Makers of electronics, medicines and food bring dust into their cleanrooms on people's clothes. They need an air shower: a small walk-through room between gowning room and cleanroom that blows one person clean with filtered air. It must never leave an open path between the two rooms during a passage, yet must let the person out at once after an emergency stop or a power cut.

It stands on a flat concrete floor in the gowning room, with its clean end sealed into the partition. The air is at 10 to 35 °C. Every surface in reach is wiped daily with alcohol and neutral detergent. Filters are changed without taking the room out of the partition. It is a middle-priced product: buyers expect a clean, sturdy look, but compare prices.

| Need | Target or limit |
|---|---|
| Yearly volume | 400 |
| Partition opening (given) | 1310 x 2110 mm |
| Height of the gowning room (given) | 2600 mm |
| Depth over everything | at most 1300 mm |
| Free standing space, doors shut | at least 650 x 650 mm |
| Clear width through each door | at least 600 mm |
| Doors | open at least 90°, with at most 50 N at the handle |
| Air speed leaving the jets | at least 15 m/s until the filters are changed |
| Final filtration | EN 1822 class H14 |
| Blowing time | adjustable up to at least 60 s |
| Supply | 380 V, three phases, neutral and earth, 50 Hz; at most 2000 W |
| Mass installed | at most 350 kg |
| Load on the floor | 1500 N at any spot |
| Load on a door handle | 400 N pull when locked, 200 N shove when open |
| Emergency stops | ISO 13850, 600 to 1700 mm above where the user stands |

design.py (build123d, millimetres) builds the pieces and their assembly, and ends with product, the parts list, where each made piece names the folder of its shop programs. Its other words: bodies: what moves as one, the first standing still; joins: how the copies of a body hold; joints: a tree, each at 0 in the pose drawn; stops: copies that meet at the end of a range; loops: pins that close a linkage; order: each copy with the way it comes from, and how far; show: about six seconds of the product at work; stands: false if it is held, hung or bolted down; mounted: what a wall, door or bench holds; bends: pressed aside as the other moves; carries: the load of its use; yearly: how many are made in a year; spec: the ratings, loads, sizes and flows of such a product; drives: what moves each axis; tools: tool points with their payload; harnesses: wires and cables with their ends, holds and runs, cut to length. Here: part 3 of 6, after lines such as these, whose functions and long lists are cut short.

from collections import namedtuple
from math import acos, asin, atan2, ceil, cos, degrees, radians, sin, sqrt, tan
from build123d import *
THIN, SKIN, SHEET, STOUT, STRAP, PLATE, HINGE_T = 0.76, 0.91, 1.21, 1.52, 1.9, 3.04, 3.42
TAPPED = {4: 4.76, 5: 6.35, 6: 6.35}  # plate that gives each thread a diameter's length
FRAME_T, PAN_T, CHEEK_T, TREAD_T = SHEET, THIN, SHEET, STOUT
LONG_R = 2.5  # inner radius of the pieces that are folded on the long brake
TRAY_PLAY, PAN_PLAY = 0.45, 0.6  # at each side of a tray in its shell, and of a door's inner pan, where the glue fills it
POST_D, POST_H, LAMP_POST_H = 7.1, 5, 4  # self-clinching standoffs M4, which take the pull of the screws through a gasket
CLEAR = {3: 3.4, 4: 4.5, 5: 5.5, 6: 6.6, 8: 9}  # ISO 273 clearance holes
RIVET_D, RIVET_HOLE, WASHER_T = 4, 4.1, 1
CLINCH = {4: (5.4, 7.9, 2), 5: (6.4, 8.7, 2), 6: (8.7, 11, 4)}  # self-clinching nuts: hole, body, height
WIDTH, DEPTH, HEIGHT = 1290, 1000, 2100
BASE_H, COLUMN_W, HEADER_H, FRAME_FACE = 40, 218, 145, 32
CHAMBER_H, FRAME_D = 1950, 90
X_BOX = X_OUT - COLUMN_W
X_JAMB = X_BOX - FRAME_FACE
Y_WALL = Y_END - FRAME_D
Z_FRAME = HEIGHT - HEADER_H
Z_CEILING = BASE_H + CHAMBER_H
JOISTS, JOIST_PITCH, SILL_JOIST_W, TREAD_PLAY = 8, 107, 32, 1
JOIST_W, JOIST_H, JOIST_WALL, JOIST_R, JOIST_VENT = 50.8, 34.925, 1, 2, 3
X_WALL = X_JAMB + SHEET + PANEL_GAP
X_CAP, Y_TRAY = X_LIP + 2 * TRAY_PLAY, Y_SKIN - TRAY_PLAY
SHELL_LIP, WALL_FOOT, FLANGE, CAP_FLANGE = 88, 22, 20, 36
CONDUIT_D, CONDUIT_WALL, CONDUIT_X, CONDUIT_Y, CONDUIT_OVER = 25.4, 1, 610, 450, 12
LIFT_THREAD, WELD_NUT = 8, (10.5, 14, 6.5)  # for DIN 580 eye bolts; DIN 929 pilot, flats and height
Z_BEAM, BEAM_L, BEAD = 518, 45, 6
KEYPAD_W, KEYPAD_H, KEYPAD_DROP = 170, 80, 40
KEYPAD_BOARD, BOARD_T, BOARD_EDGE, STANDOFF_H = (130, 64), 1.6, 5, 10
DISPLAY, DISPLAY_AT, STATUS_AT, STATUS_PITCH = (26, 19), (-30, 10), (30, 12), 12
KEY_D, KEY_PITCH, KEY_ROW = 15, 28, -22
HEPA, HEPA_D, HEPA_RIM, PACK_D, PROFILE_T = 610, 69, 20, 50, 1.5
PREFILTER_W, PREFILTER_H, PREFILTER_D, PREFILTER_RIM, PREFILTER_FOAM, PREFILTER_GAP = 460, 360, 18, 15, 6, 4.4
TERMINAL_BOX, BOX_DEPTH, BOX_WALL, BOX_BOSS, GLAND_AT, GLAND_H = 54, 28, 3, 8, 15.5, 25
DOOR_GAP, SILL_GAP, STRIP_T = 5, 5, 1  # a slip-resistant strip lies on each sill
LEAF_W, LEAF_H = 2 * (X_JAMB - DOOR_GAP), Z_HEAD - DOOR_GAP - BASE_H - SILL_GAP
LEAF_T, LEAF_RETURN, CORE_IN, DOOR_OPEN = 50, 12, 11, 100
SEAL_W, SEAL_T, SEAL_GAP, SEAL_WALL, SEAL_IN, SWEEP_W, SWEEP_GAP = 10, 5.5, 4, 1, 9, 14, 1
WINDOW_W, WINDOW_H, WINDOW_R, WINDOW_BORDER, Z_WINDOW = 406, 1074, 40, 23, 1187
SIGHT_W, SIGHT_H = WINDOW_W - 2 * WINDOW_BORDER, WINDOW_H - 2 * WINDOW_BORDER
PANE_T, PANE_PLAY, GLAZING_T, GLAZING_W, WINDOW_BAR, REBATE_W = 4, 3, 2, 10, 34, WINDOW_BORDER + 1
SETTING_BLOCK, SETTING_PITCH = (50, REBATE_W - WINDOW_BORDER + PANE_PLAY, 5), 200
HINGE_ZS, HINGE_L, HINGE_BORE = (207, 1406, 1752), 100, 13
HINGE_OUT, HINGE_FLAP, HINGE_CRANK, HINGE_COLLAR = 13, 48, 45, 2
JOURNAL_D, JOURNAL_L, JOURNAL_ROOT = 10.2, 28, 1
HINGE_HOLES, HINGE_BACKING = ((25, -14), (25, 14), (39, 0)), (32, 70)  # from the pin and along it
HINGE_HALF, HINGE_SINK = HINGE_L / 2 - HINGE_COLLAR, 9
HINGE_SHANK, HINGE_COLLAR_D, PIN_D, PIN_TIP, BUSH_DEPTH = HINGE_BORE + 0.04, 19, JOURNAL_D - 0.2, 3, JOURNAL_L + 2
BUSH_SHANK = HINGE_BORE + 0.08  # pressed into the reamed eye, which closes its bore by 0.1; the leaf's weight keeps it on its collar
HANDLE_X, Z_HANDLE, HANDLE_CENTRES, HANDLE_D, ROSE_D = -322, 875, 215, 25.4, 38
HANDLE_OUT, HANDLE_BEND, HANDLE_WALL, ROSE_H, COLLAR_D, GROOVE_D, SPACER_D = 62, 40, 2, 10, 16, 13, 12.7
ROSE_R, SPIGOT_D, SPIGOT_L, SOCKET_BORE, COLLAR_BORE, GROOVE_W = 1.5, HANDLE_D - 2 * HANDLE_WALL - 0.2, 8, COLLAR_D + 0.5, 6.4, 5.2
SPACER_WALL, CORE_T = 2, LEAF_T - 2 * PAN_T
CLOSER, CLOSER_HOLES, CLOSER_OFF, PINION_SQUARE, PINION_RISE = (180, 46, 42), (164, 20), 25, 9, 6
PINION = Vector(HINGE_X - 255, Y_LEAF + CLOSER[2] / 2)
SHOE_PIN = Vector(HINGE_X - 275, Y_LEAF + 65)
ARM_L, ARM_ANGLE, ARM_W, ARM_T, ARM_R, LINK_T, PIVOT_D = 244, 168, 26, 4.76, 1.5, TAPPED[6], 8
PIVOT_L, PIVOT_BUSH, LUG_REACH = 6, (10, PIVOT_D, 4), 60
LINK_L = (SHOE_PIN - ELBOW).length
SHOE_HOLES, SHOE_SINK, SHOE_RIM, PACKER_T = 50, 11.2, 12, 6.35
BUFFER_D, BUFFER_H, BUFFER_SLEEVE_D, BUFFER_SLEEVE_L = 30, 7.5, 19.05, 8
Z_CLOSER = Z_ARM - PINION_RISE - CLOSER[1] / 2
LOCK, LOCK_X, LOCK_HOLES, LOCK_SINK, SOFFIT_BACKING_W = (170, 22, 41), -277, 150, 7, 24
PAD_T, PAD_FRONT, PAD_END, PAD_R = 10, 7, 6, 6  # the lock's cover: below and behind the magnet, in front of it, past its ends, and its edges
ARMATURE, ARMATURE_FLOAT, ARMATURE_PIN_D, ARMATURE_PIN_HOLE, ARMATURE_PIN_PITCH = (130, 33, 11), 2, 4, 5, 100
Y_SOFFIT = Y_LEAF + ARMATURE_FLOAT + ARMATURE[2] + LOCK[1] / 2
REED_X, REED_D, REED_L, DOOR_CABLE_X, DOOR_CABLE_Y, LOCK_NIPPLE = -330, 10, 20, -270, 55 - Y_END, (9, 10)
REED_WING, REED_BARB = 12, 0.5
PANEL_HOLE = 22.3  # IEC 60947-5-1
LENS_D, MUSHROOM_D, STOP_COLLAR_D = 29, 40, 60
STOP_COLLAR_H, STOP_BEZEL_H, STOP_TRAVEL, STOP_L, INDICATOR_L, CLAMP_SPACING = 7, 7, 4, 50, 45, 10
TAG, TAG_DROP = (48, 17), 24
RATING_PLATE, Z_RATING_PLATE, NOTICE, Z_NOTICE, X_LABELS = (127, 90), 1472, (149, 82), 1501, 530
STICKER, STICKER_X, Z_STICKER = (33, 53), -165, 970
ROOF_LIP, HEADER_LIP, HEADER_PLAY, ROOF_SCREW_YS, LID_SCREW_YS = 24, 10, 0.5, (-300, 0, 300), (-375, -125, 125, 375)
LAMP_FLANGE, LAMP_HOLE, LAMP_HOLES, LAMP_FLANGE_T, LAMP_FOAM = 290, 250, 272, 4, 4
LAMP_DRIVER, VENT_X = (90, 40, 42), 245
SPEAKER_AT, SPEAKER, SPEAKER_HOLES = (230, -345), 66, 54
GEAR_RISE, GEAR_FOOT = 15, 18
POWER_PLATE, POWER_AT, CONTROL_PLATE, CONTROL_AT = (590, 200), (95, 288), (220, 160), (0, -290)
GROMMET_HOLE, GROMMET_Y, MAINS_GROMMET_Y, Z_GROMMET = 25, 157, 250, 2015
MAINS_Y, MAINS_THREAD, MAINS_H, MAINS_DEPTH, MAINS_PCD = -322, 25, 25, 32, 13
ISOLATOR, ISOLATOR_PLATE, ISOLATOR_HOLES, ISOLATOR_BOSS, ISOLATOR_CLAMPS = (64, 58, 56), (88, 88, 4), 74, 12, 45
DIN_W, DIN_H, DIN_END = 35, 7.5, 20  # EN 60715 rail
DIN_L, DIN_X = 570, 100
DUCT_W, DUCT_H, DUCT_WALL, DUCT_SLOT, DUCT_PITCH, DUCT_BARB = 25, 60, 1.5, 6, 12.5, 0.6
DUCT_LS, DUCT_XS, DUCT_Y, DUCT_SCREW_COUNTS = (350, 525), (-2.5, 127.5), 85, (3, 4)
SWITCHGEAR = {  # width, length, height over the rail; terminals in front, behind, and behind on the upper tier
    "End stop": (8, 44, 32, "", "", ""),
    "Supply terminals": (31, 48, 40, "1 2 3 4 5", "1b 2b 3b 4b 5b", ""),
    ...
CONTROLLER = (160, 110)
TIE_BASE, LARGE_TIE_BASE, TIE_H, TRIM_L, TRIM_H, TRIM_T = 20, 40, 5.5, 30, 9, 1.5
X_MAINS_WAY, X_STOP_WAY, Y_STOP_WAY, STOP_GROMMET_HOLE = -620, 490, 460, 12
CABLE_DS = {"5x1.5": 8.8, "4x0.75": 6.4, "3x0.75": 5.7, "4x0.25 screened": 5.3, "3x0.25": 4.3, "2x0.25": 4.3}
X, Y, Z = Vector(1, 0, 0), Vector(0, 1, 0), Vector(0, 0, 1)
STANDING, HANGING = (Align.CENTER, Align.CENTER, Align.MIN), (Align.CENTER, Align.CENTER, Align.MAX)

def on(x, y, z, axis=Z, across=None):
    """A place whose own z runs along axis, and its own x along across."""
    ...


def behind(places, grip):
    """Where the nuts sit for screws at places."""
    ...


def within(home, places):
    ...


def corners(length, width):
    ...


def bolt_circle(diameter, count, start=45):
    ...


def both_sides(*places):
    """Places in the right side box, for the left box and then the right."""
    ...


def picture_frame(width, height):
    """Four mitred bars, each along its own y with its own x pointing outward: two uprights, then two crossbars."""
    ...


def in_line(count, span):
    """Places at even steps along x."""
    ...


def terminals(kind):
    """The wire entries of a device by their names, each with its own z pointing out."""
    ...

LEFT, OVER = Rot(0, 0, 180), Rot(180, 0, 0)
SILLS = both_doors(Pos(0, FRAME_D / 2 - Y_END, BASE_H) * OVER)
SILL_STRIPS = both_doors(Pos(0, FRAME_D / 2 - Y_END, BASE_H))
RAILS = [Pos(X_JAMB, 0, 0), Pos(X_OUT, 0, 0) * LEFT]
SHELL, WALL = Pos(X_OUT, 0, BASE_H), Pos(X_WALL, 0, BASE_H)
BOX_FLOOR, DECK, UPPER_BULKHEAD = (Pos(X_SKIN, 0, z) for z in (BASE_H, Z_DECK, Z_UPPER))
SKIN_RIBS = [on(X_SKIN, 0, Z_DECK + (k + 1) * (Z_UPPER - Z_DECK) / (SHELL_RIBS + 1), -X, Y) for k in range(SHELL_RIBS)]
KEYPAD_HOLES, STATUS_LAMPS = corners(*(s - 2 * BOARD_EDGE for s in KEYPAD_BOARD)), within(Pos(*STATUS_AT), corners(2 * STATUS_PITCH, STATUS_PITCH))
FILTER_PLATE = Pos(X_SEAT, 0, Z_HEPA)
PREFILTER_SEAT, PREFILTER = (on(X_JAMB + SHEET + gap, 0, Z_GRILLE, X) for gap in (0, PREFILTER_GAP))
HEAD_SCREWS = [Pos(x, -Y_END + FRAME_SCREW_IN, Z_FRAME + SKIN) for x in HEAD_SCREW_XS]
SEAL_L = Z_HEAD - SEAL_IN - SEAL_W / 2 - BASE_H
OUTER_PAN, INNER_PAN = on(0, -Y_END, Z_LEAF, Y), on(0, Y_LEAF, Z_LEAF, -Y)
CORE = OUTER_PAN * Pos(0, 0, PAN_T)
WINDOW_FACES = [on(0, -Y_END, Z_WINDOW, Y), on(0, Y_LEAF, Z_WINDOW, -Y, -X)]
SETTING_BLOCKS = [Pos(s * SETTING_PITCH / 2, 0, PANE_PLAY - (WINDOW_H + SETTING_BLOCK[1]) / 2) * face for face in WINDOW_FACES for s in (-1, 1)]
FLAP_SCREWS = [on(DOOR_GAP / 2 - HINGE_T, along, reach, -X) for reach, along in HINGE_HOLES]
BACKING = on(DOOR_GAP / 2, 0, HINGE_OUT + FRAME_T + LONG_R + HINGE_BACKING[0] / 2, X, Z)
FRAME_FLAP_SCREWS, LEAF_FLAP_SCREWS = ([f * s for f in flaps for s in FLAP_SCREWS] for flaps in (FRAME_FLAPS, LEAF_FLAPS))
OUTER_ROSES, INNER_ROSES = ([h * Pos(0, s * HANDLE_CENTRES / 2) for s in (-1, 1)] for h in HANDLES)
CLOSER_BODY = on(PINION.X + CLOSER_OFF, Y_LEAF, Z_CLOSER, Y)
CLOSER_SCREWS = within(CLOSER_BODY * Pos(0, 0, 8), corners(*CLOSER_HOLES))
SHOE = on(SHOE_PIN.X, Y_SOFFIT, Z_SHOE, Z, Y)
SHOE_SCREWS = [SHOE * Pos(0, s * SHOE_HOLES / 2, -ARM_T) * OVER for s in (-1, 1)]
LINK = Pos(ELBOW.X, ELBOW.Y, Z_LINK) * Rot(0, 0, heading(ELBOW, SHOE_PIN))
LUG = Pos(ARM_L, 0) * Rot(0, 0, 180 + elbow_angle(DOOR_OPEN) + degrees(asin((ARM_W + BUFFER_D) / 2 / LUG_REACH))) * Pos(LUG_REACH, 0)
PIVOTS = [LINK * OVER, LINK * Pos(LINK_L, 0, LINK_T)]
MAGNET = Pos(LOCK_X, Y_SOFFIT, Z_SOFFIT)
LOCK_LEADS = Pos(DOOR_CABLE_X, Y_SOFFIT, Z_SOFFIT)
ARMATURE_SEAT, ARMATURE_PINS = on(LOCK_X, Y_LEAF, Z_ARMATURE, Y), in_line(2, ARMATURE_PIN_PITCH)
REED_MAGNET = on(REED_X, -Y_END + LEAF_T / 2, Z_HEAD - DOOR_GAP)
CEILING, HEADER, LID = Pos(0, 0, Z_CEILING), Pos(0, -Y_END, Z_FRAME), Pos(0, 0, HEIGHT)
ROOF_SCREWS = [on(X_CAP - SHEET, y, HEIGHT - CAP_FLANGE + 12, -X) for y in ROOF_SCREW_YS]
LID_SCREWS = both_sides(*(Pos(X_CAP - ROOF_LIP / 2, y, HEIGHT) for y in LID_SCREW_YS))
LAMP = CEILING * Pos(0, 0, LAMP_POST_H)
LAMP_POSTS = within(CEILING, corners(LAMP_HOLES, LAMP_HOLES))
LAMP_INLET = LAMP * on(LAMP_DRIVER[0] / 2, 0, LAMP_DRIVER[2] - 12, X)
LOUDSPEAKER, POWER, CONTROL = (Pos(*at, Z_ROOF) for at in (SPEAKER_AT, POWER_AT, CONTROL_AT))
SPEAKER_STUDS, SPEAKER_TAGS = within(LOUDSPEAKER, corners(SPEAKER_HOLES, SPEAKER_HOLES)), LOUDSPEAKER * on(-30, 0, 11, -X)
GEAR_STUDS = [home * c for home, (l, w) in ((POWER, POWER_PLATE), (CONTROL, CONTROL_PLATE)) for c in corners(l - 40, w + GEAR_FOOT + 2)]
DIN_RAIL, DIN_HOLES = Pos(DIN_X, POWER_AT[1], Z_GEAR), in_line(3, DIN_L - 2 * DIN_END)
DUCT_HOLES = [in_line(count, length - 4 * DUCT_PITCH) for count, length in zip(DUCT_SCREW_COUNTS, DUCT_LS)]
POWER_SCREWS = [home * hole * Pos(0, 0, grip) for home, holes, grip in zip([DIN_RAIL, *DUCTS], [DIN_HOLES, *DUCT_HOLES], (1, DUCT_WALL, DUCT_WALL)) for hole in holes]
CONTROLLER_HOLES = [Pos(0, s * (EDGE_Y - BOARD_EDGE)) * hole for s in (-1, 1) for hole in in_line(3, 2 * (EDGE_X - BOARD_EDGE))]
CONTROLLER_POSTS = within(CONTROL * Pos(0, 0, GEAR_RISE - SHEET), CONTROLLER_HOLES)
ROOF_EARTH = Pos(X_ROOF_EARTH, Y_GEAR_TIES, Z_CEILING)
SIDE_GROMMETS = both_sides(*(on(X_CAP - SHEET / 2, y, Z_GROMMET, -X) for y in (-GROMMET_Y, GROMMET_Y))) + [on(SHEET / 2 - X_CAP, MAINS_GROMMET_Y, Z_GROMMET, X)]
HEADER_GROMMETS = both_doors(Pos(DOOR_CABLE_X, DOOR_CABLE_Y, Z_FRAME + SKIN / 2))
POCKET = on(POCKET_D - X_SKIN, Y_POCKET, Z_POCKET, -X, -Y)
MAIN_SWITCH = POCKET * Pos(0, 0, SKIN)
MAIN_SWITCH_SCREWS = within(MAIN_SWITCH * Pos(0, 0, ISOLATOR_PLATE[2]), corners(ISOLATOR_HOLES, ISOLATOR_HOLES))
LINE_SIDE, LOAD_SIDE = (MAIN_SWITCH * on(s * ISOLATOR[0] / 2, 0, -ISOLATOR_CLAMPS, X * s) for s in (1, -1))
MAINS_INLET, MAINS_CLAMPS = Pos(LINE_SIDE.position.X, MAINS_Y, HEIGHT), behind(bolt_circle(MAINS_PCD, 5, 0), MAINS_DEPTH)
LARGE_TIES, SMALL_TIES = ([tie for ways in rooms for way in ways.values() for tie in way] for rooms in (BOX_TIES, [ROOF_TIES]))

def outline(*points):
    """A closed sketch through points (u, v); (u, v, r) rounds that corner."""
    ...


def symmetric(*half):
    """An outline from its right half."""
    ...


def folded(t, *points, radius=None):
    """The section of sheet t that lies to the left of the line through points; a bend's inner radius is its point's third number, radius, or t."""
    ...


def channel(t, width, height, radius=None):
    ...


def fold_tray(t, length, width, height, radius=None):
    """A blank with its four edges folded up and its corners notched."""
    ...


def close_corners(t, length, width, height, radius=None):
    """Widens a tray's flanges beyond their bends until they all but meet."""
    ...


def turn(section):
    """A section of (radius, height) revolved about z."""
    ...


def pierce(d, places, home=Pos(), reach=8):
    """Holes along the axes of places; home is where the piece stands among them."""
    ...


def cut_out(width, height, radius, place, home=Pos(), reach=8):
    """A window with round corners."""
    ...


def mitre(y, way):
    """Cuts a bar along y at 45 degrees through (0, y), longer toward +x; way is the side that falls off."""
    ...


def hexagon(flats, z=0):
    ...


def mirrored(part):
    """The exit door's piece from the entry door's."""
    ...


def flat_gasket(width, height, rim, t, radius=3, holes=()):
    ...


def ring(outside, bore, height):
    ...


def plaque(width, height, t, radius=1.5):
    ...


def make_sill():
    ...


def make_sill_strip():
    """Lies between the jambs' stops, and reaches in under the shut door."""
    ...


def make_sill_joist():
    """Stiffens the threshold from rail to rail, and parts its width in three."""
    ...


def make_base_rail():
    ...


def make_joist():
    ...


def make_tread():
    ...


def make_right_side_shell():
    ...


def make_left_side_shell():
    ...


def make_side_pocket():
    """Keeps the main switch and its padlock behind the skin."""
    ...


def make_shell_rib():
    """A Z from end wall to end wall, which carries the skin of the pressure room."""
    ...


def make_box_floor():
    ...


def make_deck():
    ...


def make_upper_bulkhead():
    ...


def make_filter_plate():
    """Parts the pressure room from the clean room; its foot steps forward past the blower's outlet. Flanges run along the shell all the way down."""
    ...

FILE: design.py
def door_seal(length):
    """A lip that the leaf bends by 1.5 with about 3 N a metre, which leaves the closer force enough to shut it onto the lock."""
    side = SEAL_W / 2
    section = outline((-side, 0), (side, 0), (side, 2 * SEAL_WALL, SEAL_WALL), (-side, SEAL_T), (-side, SEAL_T - SEAL_WALL),
                      (side - 1.5 * SEAL_WALL, 1.5 * SEAL_WALL), (side - 1.5 * SEAL_WALL, SEAL_WALL), (-side, SEAL_WALL))
    with BuildPart() as seal:
        extrude(Plane.XZ * section, length / 2, both=True)
    return seal.part


def make_jamb_seal():
    return door_seal(SEAL_L)


def make_head_seal():
    return door_seal(2 * (X_JAMB - SEAL_IN) + SEAL_W)


def make_door_sweep():
    """Two lips under the leaf that just clear the strip on the sill."""
    tip = SILL_GAP - STRIP_T - SWEEP_GAP
    half = [(SWEEP_W / 2, 0), (SWEEP_W / 2, tip), (SWEEP_W / 2 - 1, tip), (SWEEP_W / 2 - 1.5, 1.5)]
    with BuildPart() as sweep_strip:
        extrude(Plane.YZ * symmetric(*half), LEAF_W / 2 - 2, both=True)
    return sweep_strip.part


def make_hinge_flap(bore=HINGE_BORE):
    """Half of a lift-off hinge, about its pin along y: a flap, cranked so that the curled eye stands over the door gap."""
    r, seat, crank = bore / 2 + HINGE_T, DOOR_GAP / 2, radians(HINGE_CRANK)
    end, *eye = (Vector(*p).rotate(Axis.Z, HINGE_CRANK) for p in ((0, r), (-r, r), (-r, -r), (r, -r)))
    section = folded(HINGE_T, (end.X, end.Y), *((p.X, p.Y, bore / 2) for p in eye), (seat, (r - seat * cos(crank)) / sin(crank), 4.5), (seat, HINGE_FLAP))
    with BuildPart() as flap:
        extrude(Plane.XZ.offset(-HINGE_HALF / 2) * section, HINGE_HALF)
        with Locations(*FLAP_SCREWS):
            CounterSinkHole(CLEAR[4] / 2, HINGE_SINK / 2, 2 * HINGE_T, 90)  # ISO 10642 M4
    return flap.part


def make_hinge_pin():
    # Its shank is knurled under the collar, to grip in the curled eye; the knurl is drawn plain
    shank, collar, journal = HINGE_SHANK / 2, HINGE_COLLAR_D / 2, PIN_D / 2
    with BuildPart() as pin:
        turn(outline((0, -HINGE_L / 2), (shank - 1, -HINGE_L / 2), (shank, 1 - HINGE_L / 2), (shank, -HINGE_COLLAR), (collar, -HINGE_COLLAR), (collar, 0),
                     (journal, 0, JOURNAL_ROOT), (journal, JOURNAL_L - PIN_TIP), (journal - PIN_TIP / 2, JOURNAL_L), (0, JOURNAL_L)))
    return pin.part


def make_hinge_bush():
    """Closed at the top, so that no dust settles in the knuckle."""
    shank, collar, bore = BUSH_SHANK / 2, HINGE_COLLAR_D / 2, JOURNAL_D / 2
    with BuildPart() as bush:
        turn(outline((bore + JOURNAL_ROOT, 0), (collar, 0), (collar, HINGE_COLLAR), (shank, HINGE_COLLAR), (shank, HINGE_L / 2 - 1), (shank - 0.5, HINGE_L / 2),
                     (0, HINGE_L / 2), (0, BUSH_DEPTH + bore / tan(radians(59))), (bore, BUSH_DEPTH), (bore, JOURNAL_ROOT)))
    return bush.part


def backing(length, width, thread, holes, home=Pos()):
    """A tapped plate behind thin sheet."""
    with BuildPart() as plate:
        add(plaque(length, width, TAPPED[thread], 2))
        pierce(thread, holes, home, 12)
    return plate.part


def make_hinge_backing():
    return backing(*HINGE_BACKING, 4, FLAP_SCREWS, BACKING)


def make_closer_backing():
    return backing(CLOSER[0] + 4, CLOSER[1] - 6, 5, corners(*CLOSER_HOLES))


def make_armature_backing():
    with BuildPart() as plate:
        add(backing(*ARMATURE[:2], 6, [Pos()]))
        pierce(ARMATURE_PIN_HOLE, ARMATURE_PINS)
    return plate.part


def make_lock_backing():
    with BuildPart() as plate:
        add(backing(LOCK[0] + 20, SOFFIT_BACKING_W, 4, in_line(2, LOCK_HOLES)))
        pierce(LOCK_NIPPLE[0] + 1, [LOCK_LEADS], MAGNET)
    return plate.part


def make_shoe_backing():
    return backing(SOFFIT_BACKING_W, SHOE_HOLES + 50, 5, SHOE_SCREWS, SHOE)


# ---------------------------------------------------------------- door leaves
def make_entry_outer_pan():
    with BuildPart() as pan:
        fold_tray(PAN_T, LEAF_W, LEAF_H, LEAF_T, LONG_R)
        close_corners(PAN_T, LEAF_W, LEAF_H, LEAF_T, LONG_R)
        cut_out(WINDOW_W, WINDOW_H, WINDOW_R, WINDOW_FACES[0], OUTER_PAN)
        pierce(CLEAR[6], OUTER_ROSES, OUTER_PAN)
        pierce(CLEAR[4], LEAF_FLAP_SCREWS, OUTER_PAN)
        pierce(REED_D, [REED_MAGNET], OUTER_PAN)
    return pan.part


def make_entry_inner_pan():
    with BuildPart() as pan:
        fold_tray(PAN_T, LEAF_W - 2 * (PAN_T + PAN_PLAY), LEAF_H - 2 * (PAN_T + PAN_PLAY), LEAF_RETURN, LONG_R)
        cut_out(WINDOW_W, WINDOW_H, WINDOW_R, WINDOW_FACES[1], INNER_PAN)
        pierce(CLEAR[6], [*INNER_ROSES, ARMATURE_SEAT], INNER_PAN)
        pierce(ARMATURE_PIN_HOLE, within(ARMATURE_SEAT, ARMATURE_PINS), INNER_PAN)
        pierce(CLEAR[5], CLOSER_SCREWS, INNER_PAN, 12)
    return pan.part


def make_edge_adhesive():
    """Fills the gap between the two pans' flanges, whatever the press brake makes of it."""
    width, height = LEAF_W - 2 * PAN_T, LEAF_H - 2 * PAN_T
    with BuildPart() as bond:
        add(plaque(width, height, LEAF_RETURN))
        add(plaque(width - 2 * PAN_PLAY, height - 2 * PAN_PLAY, LEAF_RETURN), mode=Mode.SUBTRACT)
    return bond.part


def make_entry_core():
    """Honeycomb, cut out for the window frame and the backing plates; it ends clear of the hinge screws and the pans' flanges."""
    with BuildPart() as core:
        Box(LEAF_W - 2 * CORE_IN, LEAF_H - 2 * CORE_IN, CORE_T, align=STANDING)
        cut_out(SIGHT_W + 2 * WINDOW_BAR + 2, SIGHT_H + 2 * WINDOW_BAR + 2, 1, WINDOW_FACES[0], CORE, LEAF_T)
        cut_out(CLOSER[0] + 8, CLOSER[1] - 2, 1, CLOSER_BODY, CORE, 12)
        cut_out(ARMATURE[0] + 4, ARMATURE[1] + 4, 1, ARMATURE_SEAT, CORE, 12)
        cut_out(2 * REED_D, 2 * LEAF_T, 1, REED_MAGNET, CORE, REED_L + 2)
        pierce(SPACER_D + 0.3, OUTER_ROSES, CORE, LEAF_T)
    return core.part


def make_exit_outer_pan():
    return mirrored(make_entry_outer_pan())


def make_exit_inner_pan():
    return mirrored(make_entry_inner_pan())


def make_exit_core():
    return mirrored(make_entry_core())


def window_bar(sight):
    """A mitred profile between the pans, with a rebate on each side for a pane; its sight edge is x = 0."""
    t, pane, pan, step = PROFILE_T, LEAF_T / 2 - PANE_T - GLAZING_T, LEAF_T / 2 - PAN_T, REBATE_W
    half = [(0, pane), (step, pane), (step, pan), (WINDOW_BAR, pan), (WINDOW_BAR, pan - t), (step + t, pan - t), (step + t, pane - t), (t, pane - t)]
    with BuildPart() as bar:
        extrude(Plane.XZ * outline(*half, *((u, -v) for u, v in half[::-1])), sight / 2 + WINDOW_BAR, both=True)
        mitre(sight / 2, 1)
        mitre(-sight / 2, -1)
    return bar.part


def make_window_upright():
    return window_bar(SIGHT_H)


def make_window_crossbar():
    return window_bar(SIGHT_W)


def make_glazing_gasket():
    """Spaces the pane from the rebate, and holds it while the silicone cures."""
    return flat_gasket(SIGHT_W + 2 * GLAZING_W, SIGHT_H + 2 * GLAZING_W, GLAZING_W, GLAZING_T, WINDOW_R - WINDOW_BORDER + GLAZING_W)


def make_setting_block():
    with BuildPart() as block:
        Box(*SETTING_BLOCK, align=HANGING)
    return block.part


def make_glazing_sealant():
    """Fills the rebate outside the gasket, bonds the pane's back and edge, and is struck flush with the skin."""
    floor = PANE_T + GLAZING_T
    taken = [make_pane(), plaque(SIGHT_W + 2 * GLAZING_W, SIGHT_H + 2 * GLAZING_W, floor, WINDOW_R - WINDOW_BORDER + GLAZING_W),
             *at(within(WINDOW_FACES[0].inverse(), SETTING_BLOCKS[:2]), make_setting_block(), floor)]
    with BuildPart() as bed:
        add(plaque(WINDOW_W, WINDOW_H, PAN_T, WINDOW_R))
        with Locations((0, 0, PAN_T)):
            Box(SIGHT_W + 2 * REBATE_W, SIGHT_H + 2 * REBATE_W, floor - PAN_T, align=STANDING)
        add(taken, mode=Mode.SUBTRACT)
    return bed.part


def make_pane():
    return plaque(WINDOW_W - 2 * PANE_PLAY, WINDOW_H - 2 * PANE_PLAY, PANE_T, WINDOW_R - PANE_PLAY)


def make_handle_tube():
    end = HANDLE_CENTRES / 2
    with BuildPart() as tube:
        with BuildLine(Plane.YZ):
            FilletPolyline((-end, ROSE_H), (-end, HANDLE_OUT), (end, HANDLE_OUT), (end, ROSE_H), radius=HANDLE_BEND)
        with BuildSketch(Plane((0, -end, ROSE_H))):
            Circle(HANDLE_D / 2)
            Circle(HANDLE_D / 2 - HANDLE_WALL, mode=Mode.SUBTRACT)
        sweep()
    return tube.part


def turn_rose(bore):
    spigot, top = SPIGOT_D / 2, ROSE_H + SPIGOT_L
    turn(outline((bore / 2, 0), (ROSE_D / 2, 0), (ROSE_D / 2, ROSE_H, ROSE_R), (spigot, ROSE_H), (spigot, top - 1), (spigot - 1, top), (bore / 2, top)))


def make_handle_foot():
    with BuildPart() as foot:
        turn_rose(6)  # tapped M6
    return foot.part


def make_handle_socket():
    with BuildPart() as socket:
        turn_rose(SOCKET_BORE)
        pierce(5, [on(ROSE_D / 2, 0, ROSE_H / 2, X)], reach=ROSE_D / 2)  # tapped M5
    return socket.part


def make_handle_collar():
    """Lies under the through bolt's head; the inner handle's set screw bears in its groove."""
    r, bore, groove, land = COLLAR_D / 2, COLLAR_BORE / 2, GROOVE_D / 2, (ROSE_H - GROOVE_W) / 2
    with BuildPart() as collar:
        turn(outline((bore, 0), (r, 0), (r, land), (groove, land), (groove, ROSE_H - land), (r, ROSE_H - land), (r, ROSE_H - 1), (r - 1, ROSE_H), (bore, ROSE_H)))
    return collar.part


def make_handle_spacer():
    return ring(SPACER_D, SPACER_D - 2 * SPACER_WALL, CORE_T)


def make_closer_body():
    """About its pinion, which has an end above and below, so that one body serves either hand; the leaf is at +x."""
    length, height, depth = CLOSER
    with BuildPart() as body:
        section = outline((depth / 2, -height / 2), (depth / 2, height / 2), (-depth / 2, height / 2, 8), (-depth / 2, -height / 2, 8))
        extrude(Plane.XZ.offset(-CLOSER_OFF) * section, length / 2 - 16, both=True)
        ears = on(depth / 2, CLOSER_OFF, 0, -X)
        with Locations(ears):
            Box(length, height - 10, 8, align=STANDING)
        pierce(CLEAR[5], within(ears, corners(*CLOSER_HOLES)))
        pierce(14.1, [Pos()], reach=height)
    return body.part


def make_closer_pinion():
    half, top = CLOSER[1] / 2, CLOSER[1] / 2 + PINION_RISE
    with BuildPart() as pinion:
        turn(outline((0, -half - 4), (9, -half - 4), (9, -half), (7, -half), (7, half), (9, half), (9, top), (0, top)))
        with Locations((0, 0, top)):
            Box(PINION_SQUARE, PINION_SQUARE, ARM_T - 0.5, align=STANDING)
        pierce(5, [Pos(0, 0, top)], reach=10)
    return pinion.part


def round_rims(piece):
    """Rounds the upper and lower edges of a flat piece before it is drilled, for the heads that meet it."""
    rims = piece.edges().group_by(Axis.Z)
    fillet(rims[0] + rims[-1], ARM_R)


def make_closer_arm():
    """Its ear carries the buffer that stops the door before arm and link are in line; it is turned over for the exit door."""
    with BuildPart() as arm:
        with BuildSketch() as shape:
            SlotCenterPoint((ARM_L / 2, 0), (ARM_L, 0), ARM_W)
            SlotCenterPoint((LUG.position + X * ARM_L) / 2, LUG.position, ARM_W)
            with Locations((ARM_L, 0)):
                Circle(ARM_W / 2 + 4)
            fillet(shape.vertices().filter_by(lambda v: abs((Vector(v.X, v.Y) - X * ARM_L).length - ARM_W / 2 - 4) < 0.01), 5)  # where bar and ear meet the eye
        extrude(amount=ARM_T / 2, both=True)
        round_rims(arm)
        Box(PINION_SQUARE + 0.1, PINION_SQUARE + 0.1, 2 * ARM_T, mode=Mode.SUBTRACT)
        pierce(PIVOT_BUSH[0], [Pos(ARM_L, 0)])
        pierce(6.4, [LUG])
    return arm.part


def make_buffer_sleeve():
    """A screw from below clamps it to the arm, so that the stop's load bears on its end face and no head passes under the frame."""
    return ring(BUFFER_SLEEVE_D, 6, BUFFER_SLEEVE_L)  # tapped M6


def make_closer_buffer():
    return ring(BUFFER_D, BUFFER_SLEEVE_D - 0.25, BUFFER_H)


def make_closer_link():
    with BuildPart() as link:
        with BuildSketch():
            SlotCenterPoint((LINK_L / 2, 0), (LINK_L, 0), ARM_W)
        extrude(amount=LINK_T)
        round_rims(link)
        pierce(6, PIVOTS, LINK)  # tapped M6
    return link.part


def make_closer_shoe():
    reach, wide = SHOE_PIN.Y - Y_SOFFIT, SHOE_HOLES / 2 + SHOE_RIM
    with BuildPart() as shoe:
        extrude(outline((-SHOE_RIM, -wide, 3), (14, -wide, 3), (reach + 13, -12, 8), (reach + 13, 12, 8), (14, wide, 3), (-SHOE_RIM, wide, 3)), -ARM_T)
        pierce(PIVOT_BUSH[0], [Pos(reach, 0)])
        with Locations(*within(SHOE.inverse(), SHOE_SCREWS)):
            CounterSinkHole(CLEAR[5] / 2, SHOE_SINK / 2, counter_sink_angle=90)  # ISO 10642 M5
    return shoe.part


def make_shoe_packer():
    """Sets the linkage so low that its elbow passes 9 under the frame."""
    with BuildPart() as packer:
        add(plaque(2 * SHOE_RIM, SHOE_HOLES + 2 * SHOE_RIM, PACKER_T, 3))
        pierce(CLEAR[5], behind(SHOE_SCREWS, ARM_T), SHOE)
    return packer.part


def make_pivot_screw():
    """DIN 923."""
    shoulder, top = PIVOT_D / 2 - 0.02, PIVOT_L + 3.1
    with BuildPart() as screw:
        turn_screw(6, 9, (3, 0), (shoulder, 0), (shoulder, PIVOT_L), (6.5, PIVOT_L), (6.5, top, 0.5), (0, top))
        with Locations((0, 0, top)):
            Box(13, 1.6, 1.6, align=HANGING, mode=Mode.SUBTRACT)
    return screw.part


def make_pivot_bush():
    return ring(*PIVOT_BUSH)


def make_lock_magnet():
    with BuildPart() as magnet:
        Box(*LOCK, align=HANGING)
        with Locations(*(Pos(s * LOCK_HOLES / 2, 0, -LOCK[2]) * OVER for s in (-1, 1))):
            CounterBoreHole(CLEAR[4] / 2, 4, LOCK_SINK)
        with Locations(MAGNET.inverse() * LOCK_LEADS):
            Cylinder(LOCK_NIPPLE[0] / 2, LOCK_NIPPLE[1], align=STANDING)  # takes the leads through the frame
    return magnet.part


def make_lock_cover():
    """Soft below, behind and beside the magnet; its own x points into the chamber. The side of the armature stays open."""
    length, width, height = LOCK
    with BuildPart() as cover:
        add(Pos((PAD_T - PAD_FRONT) / 2, 0, -height - PAD_T) * plaque(width + PAD_T + PAD_FRONT, length + 2 * PAD_END, height + PAD_T, PAD_R + 2))
        fillet(cover.faces().sort_by(Axis.Z)[0].edges(), PAD_R)
        with Locations((width / 2, 0, 0)):
            Box(width + 2 * PAD_FRONT, length, height, align=(Align.MAX, Align.CENTER, Align.MAX), mode=Mode.SUBTRACT)
    return cover.part


def make_armature():
    """Rocks on its rubber washer until it lies flat on the magnet; two pins keep it from turning."""
    with BuildPart() as armature:
        add(plaque(*ARMATURE, 3))
        with Locations((0, 0, ARMATURE[2])):
            CounterSinkHole(CLEAR[6] / 2, 6.72, counter_sink_angle=90)
        with Locations(*ARMATURE_PINS):
            Cylinder(ARMATURE_PIN_D / 2, 6, align=HANGING)
    return armature.part


def make_reed_plug(sheet):
    """The door switch and its magnet have like cases, with two barbed wings that spring out behind the sheet."""
    r, root = REED_D / 2 - 0.05, -sheet - REED_WING
    with BuildPart() as plug:
        turn(outline((0, -REED_L), (r - 0.3, -REED_L), (r, root), (r, 0), (r + 1.5, 0), (r + 1.5, 1), (0, 1)))
        with Locations((0, 0, root)), GridLocations(REED_D, 0, 2, 1):
            Box(4, REED_D, -root, align=STANDING, mode=Mode.SUBTRACT)
        wing = outline((r - 1.2, root), (r - 0.3, root), (REED_D / 2 + REED_BARB, -sheet), (r - 0.6, -sheet))
        for side in (Pos(), LEFT):
            extrude(side * (Plane.XZ * wing), 1.5, both=True)
    return plug.part


# ---------------------------------------------------------------- roof box
def make_ceiling():
    top = HEIGHT - SKIN - Z_CEILING
    with BuildPart() as ceiling:
        section = folded(SHEET, (ROOF_LIP - X_CAP, top), (-X_CAP, top), (-X_CAP, 0), (X_CAP, 0), (X_CAP, top), (X_CAP - ROOF_LIP, top))
        extrude(Plane.XZ * section, Y_WALL - 2 * SHEET, both=True)
        extrude(Plane.YZ * channel(SHEET, 2 * Y_WALL, FLANGE), X_CAP - 2 * SHEET, both=True)
        cut_out(LAMP_HOLE, LAMP_HOLE, 5, Pos())
        pierce(CLINCH[4][0], LID_SCREWS, CEILING)
        pierce(CLEAR[6], both_sides(*ROOF_SCREWS), CEILING)
        pierce(GROMMET_HOLE, SIDE_GROMMETS, CEILING)
        pierce(3, SPEAKER_STUDS, CEILING)
        pierce(4, GEAR_STUDS, CEILING)
        pierce(POST_D, LAMP_POSTS, CEILING)
        pierce(5, [ROOF_EARTH], CEILING)
        pierce(4, within(LOUDSPEAKER, [Pos(), *bolt_circle(20, 6), *bolt_circle(40, 12)]), CEILING)  # sound holes
    return ceiling.part


def fold_header():
    upstand = Z_CEILING + FLANGE - Z_FRAME
    extrude(Plane.YZ * folded(SKIN, (FRAME_D, HEADER_H - HEADER_LIP), (FRAME_D, HEADER_H), (0, HEADER_H), (0, 0), (FRAME_D, 0), (FRAME_D, upstand)), X_BOX - HEADER_PLAY, both=True)
    pierce(CLEAR[6], HEAD_SCREWS, HEADER)


def make_entry_header():
    with BuildPart() as header:
        fold_header()
        pierce(GROMMET_HOLE, HEADER_GROMMETS, HEADER)
    return header.part


def make_exit_header():
    with BuildPart() as header:
        fold_header()
        pierce(GROMMET_HOLE, HEADER_GROMMETS, LEFT * HEADER)
    return header.part


def make_chamber_sealant():
    """Closes the chamber's corners, the edge of its ceiling and the seam over each door frame against the air of the roof box."""
    with BuildPart() as bead:
        extrude(outline((X_WALL, Y_WALL), (X_WALL - BEAD, Y_WALL), (X_WALL, Y_WALL - BEAD)), -CHAMBER_H)
        for plane, reach, length in ((Plane.XZ, X_WALL, Y_WALL), (Plane.YZ, Y_WALL, X_WALL)):
            extrude(plane * outline((reach, 0), (reach - BEAD, 0), (reach, -BEAD)), length, both=True)
        extrude(Pos(0, Y_WALL, Z_FRAME - Z_CEILING) * (Plane.YZ * outline((0, BEAD / 2), (-2, 0), (0, -BEAD / 2))), X_WALL, both=True)
        mirror(about=Plane.XZ)
        mirror(about=Plane.YZ)
    return bead.part


def make_lamp_gasket():
    return flat_gasket(LAMP_FLANGE, LAMP_FLANGE, (LAMP_FLANGE - LAMP_HOLE) / 2 - 1, LAMP_FOAM, 6, corners(LAMP_HOLES, LAMP_HOLES))


def make_roof_lid():
    edge = Y_WALL - 1
    with BuildPart() as lid:
        extrude(Plane.YZ * folded(SKIN, (edge, -FLANGE), (edge, 0), (-edge, 0), (-edge, -FLANGE)), X_CAP - ROOF_LIP - 2, both=True)
        Box(2 * X_BOX, 2 * (edge - 2 * SKIN), SKIN, align=HANGING)
        pierce(CLEAR[4], LID_SCREWS, LID)
        with BuildSketch():  # vents for the heat of lamp and switchgear, clear of the live parts
            with Locations((-VENT_X, 0), (VENT_X, 0)):
                with GridLocations(50, 10, 3, 10):
                    SlotOverall(40, 3)
        extrude(amount=-SKIN, mode=Mode.SUBTRACT)
    return lid.part


def fold_gear_plate(size, home):
    length, side, top = size[0], size[1] / 2 - SHEET, GEAR_RISE - SHEET
    toe = size[1] / 2 + GEAR_FOOT
    extrude(Plane.YZ * folded(SHEET, (-toe, 0), (-side, 0), (-side, top), (side, top), (side, 0), (toe, 0)), length / 2, both=True)
    pierce(CLEAR[4] + 0.5, GEAR_STUDS, home)


def make_power_plate():
    with BuildPart() as plate:
        fold_gear_plate(POWER_PLATE, POWER)
        pierce(CLINCH[4][0], POWER_SCREWS, POWER)
    return plate.part


def make_control_plate():
    with BuildPart() as plate:
        fold_gear_plate(CONTROL_PLATE, CONTROL)
        pierce(4.2, CONTROLLER_POSTS, CONTROL)
    return plate.part


def bare_board(length, width, holes):
    with BuildPart() as board:
        add(plaque(length, width, BOARD_T, 2))
        pierce(3.2, holes)
    return board.part


def make_controller_board():
    return bare_board(*CONTROLLER, CONTROLLER_HOLES)


def make_keypad_board():
    return bare_board(*KEYPAD_BOARD, KEYPAD_HOLES)


# ---------------------------------------------------------------- bought electrical units
def make_keypad():
    """Membrane keys for stop, blow, light, up and down, with openings for the display and four status lamps."""
    with BuildPart() as keypad:
        add(plaque(KEYPAD_W, KEYPAD_H, 1, 4))
        with GridLocations(KEY_PITCH, 0, 5, 1), Locations((0, KEY_ROW, 1)):
            Cylinder(KEY_D / 2, 0.6, align=STANDING)
        cut_out(*DISPLAY, 1, Pos(*DISPLAY_AT))
        pierce(3, STATUS_LAMPS)
    return keypad.part


def rear_clamps(length):
    """Two wire entries in the back of a 22 mm fitting, and their screws in its side."""
    entries = within(Pos(0, 0, -length), in_line(2, CLAMP_SPACING))
    pierce(3, entries, reach=7)
    pierce(4.4, [entry * on(0, 10, 4, Y) for entry in entries], reach=6)

def make_indicator():
    with BuildPart() as lamp:
        turn(outline((0, -INDICATOR_L), (10, -INDICATOR_L), (10, -16), (11, -16), (11, 0), (LENS_D / 2, 0), (LENS_D / 2, 4), (LENS_D / 2 - 1, 4), (LENS_D / 2 - 1, 13, 5), (0, 13)))
        rear_clamps(INDICATOR_L)
    return lamp.part


def make_stop_body():
    """From the face of its collar."""
    neck = -STOP_COLLAR_H - 12
    with BuildPart() as body:
        turn(outline((0, -STOP_L), (10.5, -STOP_L), (10.5, neck), (11, neck), (11, 0), (15, 0), (15, STOP_BEZEL_H, 1), (8.05, STOP_BEZEL_H), (8.05, -15), (0, -15)))
        rear_clamps(STOP_L)
    return body.part


def make_stop_mushroom():
    under = STOP_BEZEL_H + STOP_TRAVEL
    with BuildPart() as head:
        turn(outline((0, -10), (8, -10), (8, under), (MUSHROOM_D / 2, under), (MUSHROOM_D / 2, under + 11, 5), (6, under + 14, 20), (0, under + 14)))
    return head.part


def make_stop_collar():
    with BuildPart() as collar:
        turn(outline((PANEL_HOLE / 2, 0), (STOP_COLLAR_D / 2, 0), (STOP_COLLAR_D / 2, STOP_COLLAR_H, 4), (PANEL_HOLE / 2, STOP_COLLAR_H)))
    return collar.part


def make_mains_inlet():
    """Five pins in a shroud that the supply's coupler latches onto, and a screw clamp behind each."""
    r = MAINS_THREAD / 2
    with BuildPart() as inlet:
        turn(outline((0, -MAINS_DEPTH), (r - 1.5, -MAINS_DEPTH), (r - 1.5, -12), (r, -12), (r, 0), (r + 3.5, 0), (r + 3.5, 4, 1), (r, 4),
                     (r, MAINS_H - 4), (r + 0.8, MAINS_H - 4), (r, MAINS_H), (r - 2, MAINS_H), (r - 2, 4), (0, 4)))
        with Locations(*bolt_circle(MAINS_PCD, 5, 0)):
            Cylinder(1.2, MAINS_H - 8, align=STANDING)
        pierce(4, MAINS_CLAMPS)
        pierce(3.5, [clamp * on(r - MAINS_PCD / 2, 0, -5, X) for clamp in MAINS_CLAMPS], reach=5)
    return inlet.part


def make_main_switch():
    """From the back of its front plate; three phases, neutral and earth enter on one side and leave on the other."""
    entries = within(MAIN_SWITCH.inverse(), [side * pole for side in (LINE_SIDE, LOAD_SIDE) for pole in in_line(5, 4 * CLAMP_SPACING)])
    with BuildPart() as switch:
        add([plaque(*ISOLATOR_PLATE, 6), OVER * plaque(*ISOLATOR, 3)])
        turn(outline((0, 0), (33, 0), (33, ISOLATOR_BOSS, 2), (0, ISOLATOR_BOSS)))
        pierce(8.1, [Pos()], reach=ISOLATOR_BOSS)
        pierce(CLEAR[4], MAIN_SWITCH_SCREWS, MAIN_SWITCH)
        pierce(4, entries)
        pierce(5, [Pos(0, 0, -8) * entry * on(0, 0, -5, Y) for entry in entries], reach=4)
    return switch.part


def make_main_switch_knob():
    """Its grip has an eye for a padlock."""
    with BuildPart() as knob:
        turn(outline((0, -20), (4, -20), (4, 0), (26, 0), (26, 6, 2), (0, 6)))
        extrude(Plane.YZ * symmetric((23, 5), (21, 26, 5)), 6, both=True)
        pierce(8, [on(0, 11, 15, X)])
    return knob.part


def make_beam_head():
    with BuildPart() as head:
        turn(outline((0, -BEAM_L), (8, -BEAM_L), (8, -30), (9, -30), (9, 0), (12, 0), (11, 2.5), (7, 2.5), (7, 2), (0, 2)))
    return head.part


def make_ceiling_lamp():
    """Lies on the ceiling and is changed from above; only its diffuser shows in the chamber."""
    with BuildPart() as lamp:
        add(plaque(LAMP_FLANGE, LAMP_FLANGE, LAMP_FLANGE_T, 6))
        add(Pos(0, 0, -LAMP_POST_H - 1) * plaque(LAMP_HOLE - 1, LAMP_HOLE - 1, 20, 6))
        Box(*LAMP_DRIVER, align=STANDING)
        pierce(3, within(LAMP_INLET, in_line(3, CLAMP_SPACING)), LAMP)
        pierce(CLEAR[4], corners(LAMP_HOLES, LAMP_HOLES))
    return lamp.part


def make_speaker():
    with BuildPart() as speaker:
        add(plaque(SPEAKER, SPEAKER, 2, 6))
        turn(outline((0, 2), (30, 2), (17, 14), (20, 14), (20, 26), (0, 26)))
        with Locations(LOUDSPEAKER.inverse() * SPEAKER_TAGS):
            Box(2 * CLAMP_SPACING, 1.5, 14, align=HANGING)
        Cone(28, 10, 10, align=STANDING, mode=Mode.SUBTRACT)
        pierce(CLEAR[3], corners(SPEAKER_HOLES, SPEAKER_HOLES))
    return speaker.part


def make_din_rail():
    half = [(13.5, 0), (13.5, DIN_H - 1), (DIN_W / 2, DIN_H - 1), (DIN_W / 2, DIN_H), (12.5, DIN_H), (12.5, 1)]
    with BuildPart() as rail:
        extrude(Plane.YZ * symmetric(*half), DIN_L / 2, both=True)
        pierce(CLEAR[4], DIN_HOLES)
    return rail.part


def make_duct(k):
    """Slotted walls, with a barb along the top of each for the cover."""
    length, side = DUCT_LS[k], DUCT_W / 2
    half = [(side, 0), (side, DUCT_H - 2), (side + DUCT_BARB, DUCT_H - 2), (side, DUCT_H), (side - DUCT_WALL, DUCT_H), (side - DUCT_WALL, DUCT_WALL)]
    with BuildPart() as duct:
        extrude(Plane.YZ * symmetric(*half), length / 2, both=True)
        with Locations((0, 0, DUCT_SLOT)), GridLocations(DUCT_PITCH, 0, round(length / DUCT_PITCH) - 1, 1):
            Box(DUCT_SLOT, 2 * DUCT_W, DUCT_H, align=STANDING, mode=Mode.SUBTRACT)
        pierce(CLEAR[4], DUCT_HOLES[k])
    return duct.part


def make_duct_cover(k):
    side = DUCT_W / 2 + DUCT_BARB
    half = [(side, 0), (side, -2), (side - DUCT_BARB, -2), (side, -4), (side + DUCT_WALL, -4), (side + DUCT_WALL, DUCT_WALL, DUCT_WALL)]
    with BuildPart() as cover:
        extrude(Plane.YZ * symmetric(*half), DUCT_LS[k] / 2, both=True)
    return cover.part


def cut_terminals(kind, shoulder):
    """Each wire entry, and over it the well of its screw."""
    entries = list(terminals(kind).values())
    if entries:
        pierce(3.5, entries)
        pierce(4, [Pos(*tuple((entry * Pos(0, 0, -5)).position)[:2], shoulder) for entry in entries], reach=4)


def make_switchgear(kind):
    """A modular case that hooks under the rail's lips, with its terminals under two shoulders."""
    width, length, height, *_ = SWITCHGEAR[kind]
    shoulder, nose = 0.72 * height, min(22.5, length / 2 - 12)
    half = [(DIN_W / 2, 0), (DIN_W / 2, -1), (DIN_W / 2 - 0.6, -1), (DIN_W / 2, -4), (length / 2, -4), (length / 2, shoulder), (nose, shoulder), (nose, height)]
    with BuildPart() as case:
        extrude(Plane.YZ * symmetric(*half), width / 2, both=True)
        cut_terminals(kind, shoulder)
        with Locations((0, 4, height)):
            if "breaker" in kind:
                Box(width - 6, 6, 7, align=STANDING)  # toggle
            if kind == "Overload relay":
                with GridLocations(width / 2, 0, 2, 1):
                    Cylinder(5, 3, align=STANDING)  # current dial and reset button
    return case.part


def make_grommet(sheet):
    r, lip = GROMMET_HOLE / 2, sheet / 2
    with BuildPart() as grommet:
        turn(outline((r - 3, lip + 2, 1), (r + 2, lip + 2, 1), (r + 2, lip), (r, lip), (r, -lip), (r + 0.8, -lip), (r - 0.5, -lip - 3), (r - 3, -lip - 3, 1)))
    return grommet.part


def make_floor_plug():
    """Closes the hole through which an anchor is tightened."""
    with BuildPart() as plug:
        add(make_grommet(SHEET))
        Cylinder(GROMMET_HOLE / 2 - 1, SHEET)
    return plug.part


def conduit_bush(cable):
    """Clipped round the threaded cable and then pushed home, which shuts its slit."""
    bore = CONDUIT_D / 2 - CONDUIT_WALL
    with BuildPart() as bush:
        turn(outline((cable / 2, -8), (bore, -8), (bore, 0), (CONDUIT_D / 2, 0), (CONDUIT_D / 2, 3, 1), (cable / 2, 3, 1)))
    return bush.part


def make_conduit_bush():
    return conduit_bush(CABLE_DS["4x0.75"])


def make_sensor_bush():
    return conduit_bush(CABLE_DS["3x0.25"])


def make_stop_grommet():
    r, bore, lip = STOP_GROMMET_HOLE / 2, CABLE_DS["2x0.25"] / 2, SHEET / 2
    with BuildPart() as grommet:
        turn(outline((bore, lip + 2), (r + 2, lip + 2, 1), (r + 2, lip), (r, lip), (r, -lip), (r + 1, -lip), (bore + 1, -lip - 6), (bore, -lip - 6)))
    return grommet.part


def make_tie_mount(base):
    with BuildPart() as mount:
        add(plaque(base, base, 1.5, 2))
        Box(8, 8, TIE_H, align=STANDING)
        with Locations((0, 0, 1.5)):
            Box(5, 8, 2.5, align=STANDING, mode=Mode.SUBTRACT)
    return mount.part


def make_edge_trim():
    """Covers the edges of ceiling and header where a door's leads cross them."""
    grip = (SHEET + SKIN) / 2
    half = [(grip, 0), (grip, -TRIM_H), (grip + TRIM_T, -TRIM_H), (grip + TRIM_T, TRIM_T, TRIM_T)]
    with BuildPart() as trim:
        extrude(Plane.YZ * symmetric(*half), TRIM_L / 2, both=True)
    return trim.part


def make_motor_gland():
    with BuildPart() as gland:
        turn(outline((0, -8), (8, -8), (8, 0), (7.6, 0), (7.6, 5.5), (10.6, 5.5), (10.6, 19.5), (7.6, GLAND_H), (0, GLAND_H)))
        extrude(hexagon(19), 3.5)
        pierce(CABLE_DS["4x0.75"], [Pos()], reach=GLAND_H)
    return gland.part


# ---------------------------------------------------------------- labels
def make_indicator_tag():
    return plaque(*TAG, 0.5)


def make_rating_plate():
    return plaque(*RATING_PLATE, 1)


def make_notice_plate():
    return plaque(*NOTICE, 0.5)


def make_sign():
    return plaque(*STICKER, 0.3)


# ---------------------------------------------------------------- standard fasteners
def turn_screw(d, length, *head):
    turn(outline((0, -length), (0.38 * d, -length), (d / 2, 0.12 * d - length), *head))


def make_button_screw(d, length):
    r, high, key = {4: (3.8, 2.2, 2.5), 5: (4.75, 2.75, 3), 6: (5.25, 3.3, 4)}[d]
    with BuildPart() as screw:
        turn_screw(d, length, (d / 2, 0), (r, 0), (r, 0.15 * high), (0.8 * r, 0.65 * high), (0.48 * r, high), (0, high))
        extrude(hexagon(key, high), -0.6 * high, mode=Mode.SUBTRACT)
    return screw.part


def make_cap_screw(d, length):
    r, key = {4: (3.5, 3), 5: (4.25, 4), 6: (5, 5)}[d]
    with BuildPart() as screw:
        turn_screw(d, length, (d / 2, 0), (r, 0), (r, 0.9 * d), (r - 0.1 * d, d), (0, d))
        extrude(hexagon(key, d), -0.55 * d, mode=Mode.SUBTRACT)
    return screw.part


def make_countersunk_screw(d, length):
    with BuildPart() as screw:
        turn_screw(d, length, (d / 2, -0.62 * d), (1.12 * d, 0), (0, 0))
        extrude(hexagon({4: 2.5, 5: 3, 6: 4}[d]), -0.44 * d, mode=Mode.SUBTRACT)
    return screw.part


def make_pan_screw(d, length, head, high):
    with BuildPart() as screw:
        turn(outline((0, -length), (d / 2, -length), (d / 2, 0), (head / 2, 0), (head / 2, high, high / 2), (0, high)))
        with Locations(Pos(0, 0, high), Pos(0, 0, high) * Rot(0, 0, 90)):
            Box(head / 2, head / 8, high, mode=Mode.SUBTRACT)
    return screw.part


def make_set_screw(d, length):
    with BuildPart() as screw:
        turn_screw(d, length, (d / 2, 0), (0, 0))
        extrude(hexagon(d / 2), -0.6 * d, mode=Mode.SUBTRACT)
    return screw.part


def make_nut(d, flats, height):
    with BuildPart() as nut:
        extrude(hexagon(flats), height)
        pierce(d, [Pos()], reach=height)
    return nut.part


def make_dome_nut():
    with BuildPart() as nut:
        extrude(hexagon(10), 4.8)
        turn(outline((0, 0), (4.75, 0), (4.75, 12, 4.5), (0, 12)))
        pierce(6, [Pos()], reach=7.2)
    return nut.part


def make_panel_nut():
    """The flanged nut of a 22 mm fitting."""
    with BuildPart() as nut:
        add([make_nut(22, 27, 6), ring(32, 22, 1.5)])
    return nut.part


def make_standoff():
    return ring(4.2, 3, STANDOFF_H)


def make_gasket_standoff(height):
    return ring(POST_D, 4, height)


def make_washer(bore, outside, t=WASHER_T):
    return ring(outside, bore, t)


def make_weld_nut():
    pilot, flats, height = WELD_NUT
    with BuildPart() as nut:
        add(make_nut(LIFT_THREAD, flats, height))
        add(OVER * ring(pilot, LIFT_THREAD, 0.9))
    return nut.part


def make_clinch_nut(d):
    hole, body, high = CLINCH[d]
    with BuildPart() as nut:
        turn(outline((d / 2, -0.9), (hole / 2, -0.9), (hole / 2, 0), (body / 2, 0), (body / 2, high), (d / 2, high)))
    return nut.part


def make_stud(d, length):
    with BuildPart() as stud:
        Cylinder(d / 2, length, align=STANDING)
    return stud.part


def make_weld_screw(d, length, head, height):
    with BuildPart() as screw:
        turn_screw(d, length, (d / 2, 0), (head / 2, 0), (head / 2, height), (0, height))
    return screw.part


def make_rivet(d, grip):
    r, high = 0.875 * d, 0.6 * d
    with BuildPart() as rivet:
        turn(outline((0, high), (0.7 * r, high, high), (r, 0), (d / 2, 0), (d / 2, -grip), (r, -grip), (0.7 * r, -grip - high, high), (0, -grip - high)))
    return rivet.part


def at(places, piece, lift=0.0):
    """Copies of piece at places, each moved by lift along its own axis."""
    return [place * Pos(0, 0, lift) * piece for place in places]


if __name__ == "__main__":
    clinch_m4, clinch_m5, nut_m4 = make_clinch_nut(4), make_clinch_nut(5), make_nut(4, 7, 3.2)
    button_m4, short_m4, washer_m5, cap_m5 = make_button_screw(4, 10), make_button_screw(4, 8), make_washer(5.3, 10), make_cap_screw(5, 16)
    prefilter_bars = within(PREFILTER, picture_frame(PREFILTER_W, PREFILTER_H))
    closer = on(PINION.X, PINION.Y, Z_CLOSER, Z, -Y)
    assembly = Compound(children=[
        *at(SILLS, make_sill()),  # Sill
        *at(SILLS, make_sill_joist(), STOUT),  # Sill joist
        *at(SILL_STRIPS, make_sill_strip()),  # Sill strip
        *at(both_sides(*RAILS), make_base_rail()),  # Base rail
        *at([Pos(0, (k - (JOISTS - 1) / 2) * JOIST_PITCH, BASE_H - TREAD_T - JOIST_H / 2) for k in range(JOISTS)], make_joist()),  # Joist
        Pos(0, 0, BASE_H) * OVER * make_tread(),  # Tread-1

        LEFT * SHELL * make_left_side_shell(),  # Left side shell-1
        SHELL * make_right_side_shell(),  # Right side shell-1
        POCKET * make_side_pocket(),  # Side pocket-1
        *at(both_sides(*SKIN_RIBS), make_shell_rib()),  # Shell rib
        *at([tie.seat for tie in LARGE_TIES], make_tie_mount(LARGE_TIE_BASE)),  # Large tie mount
        *at(both_sides(BOX_FLOOR), make_box_floor()),  # Box floor
        *at(both_sides(DECK), make_deck()),  # Deck
        *at(both_sides(UPPER_BULKHEAD), make_upper_bulkhead()),  # Upper bulkhead
        *at(both_sides(FILTER_PLATE), make_filter_plate()),  # Filter plate
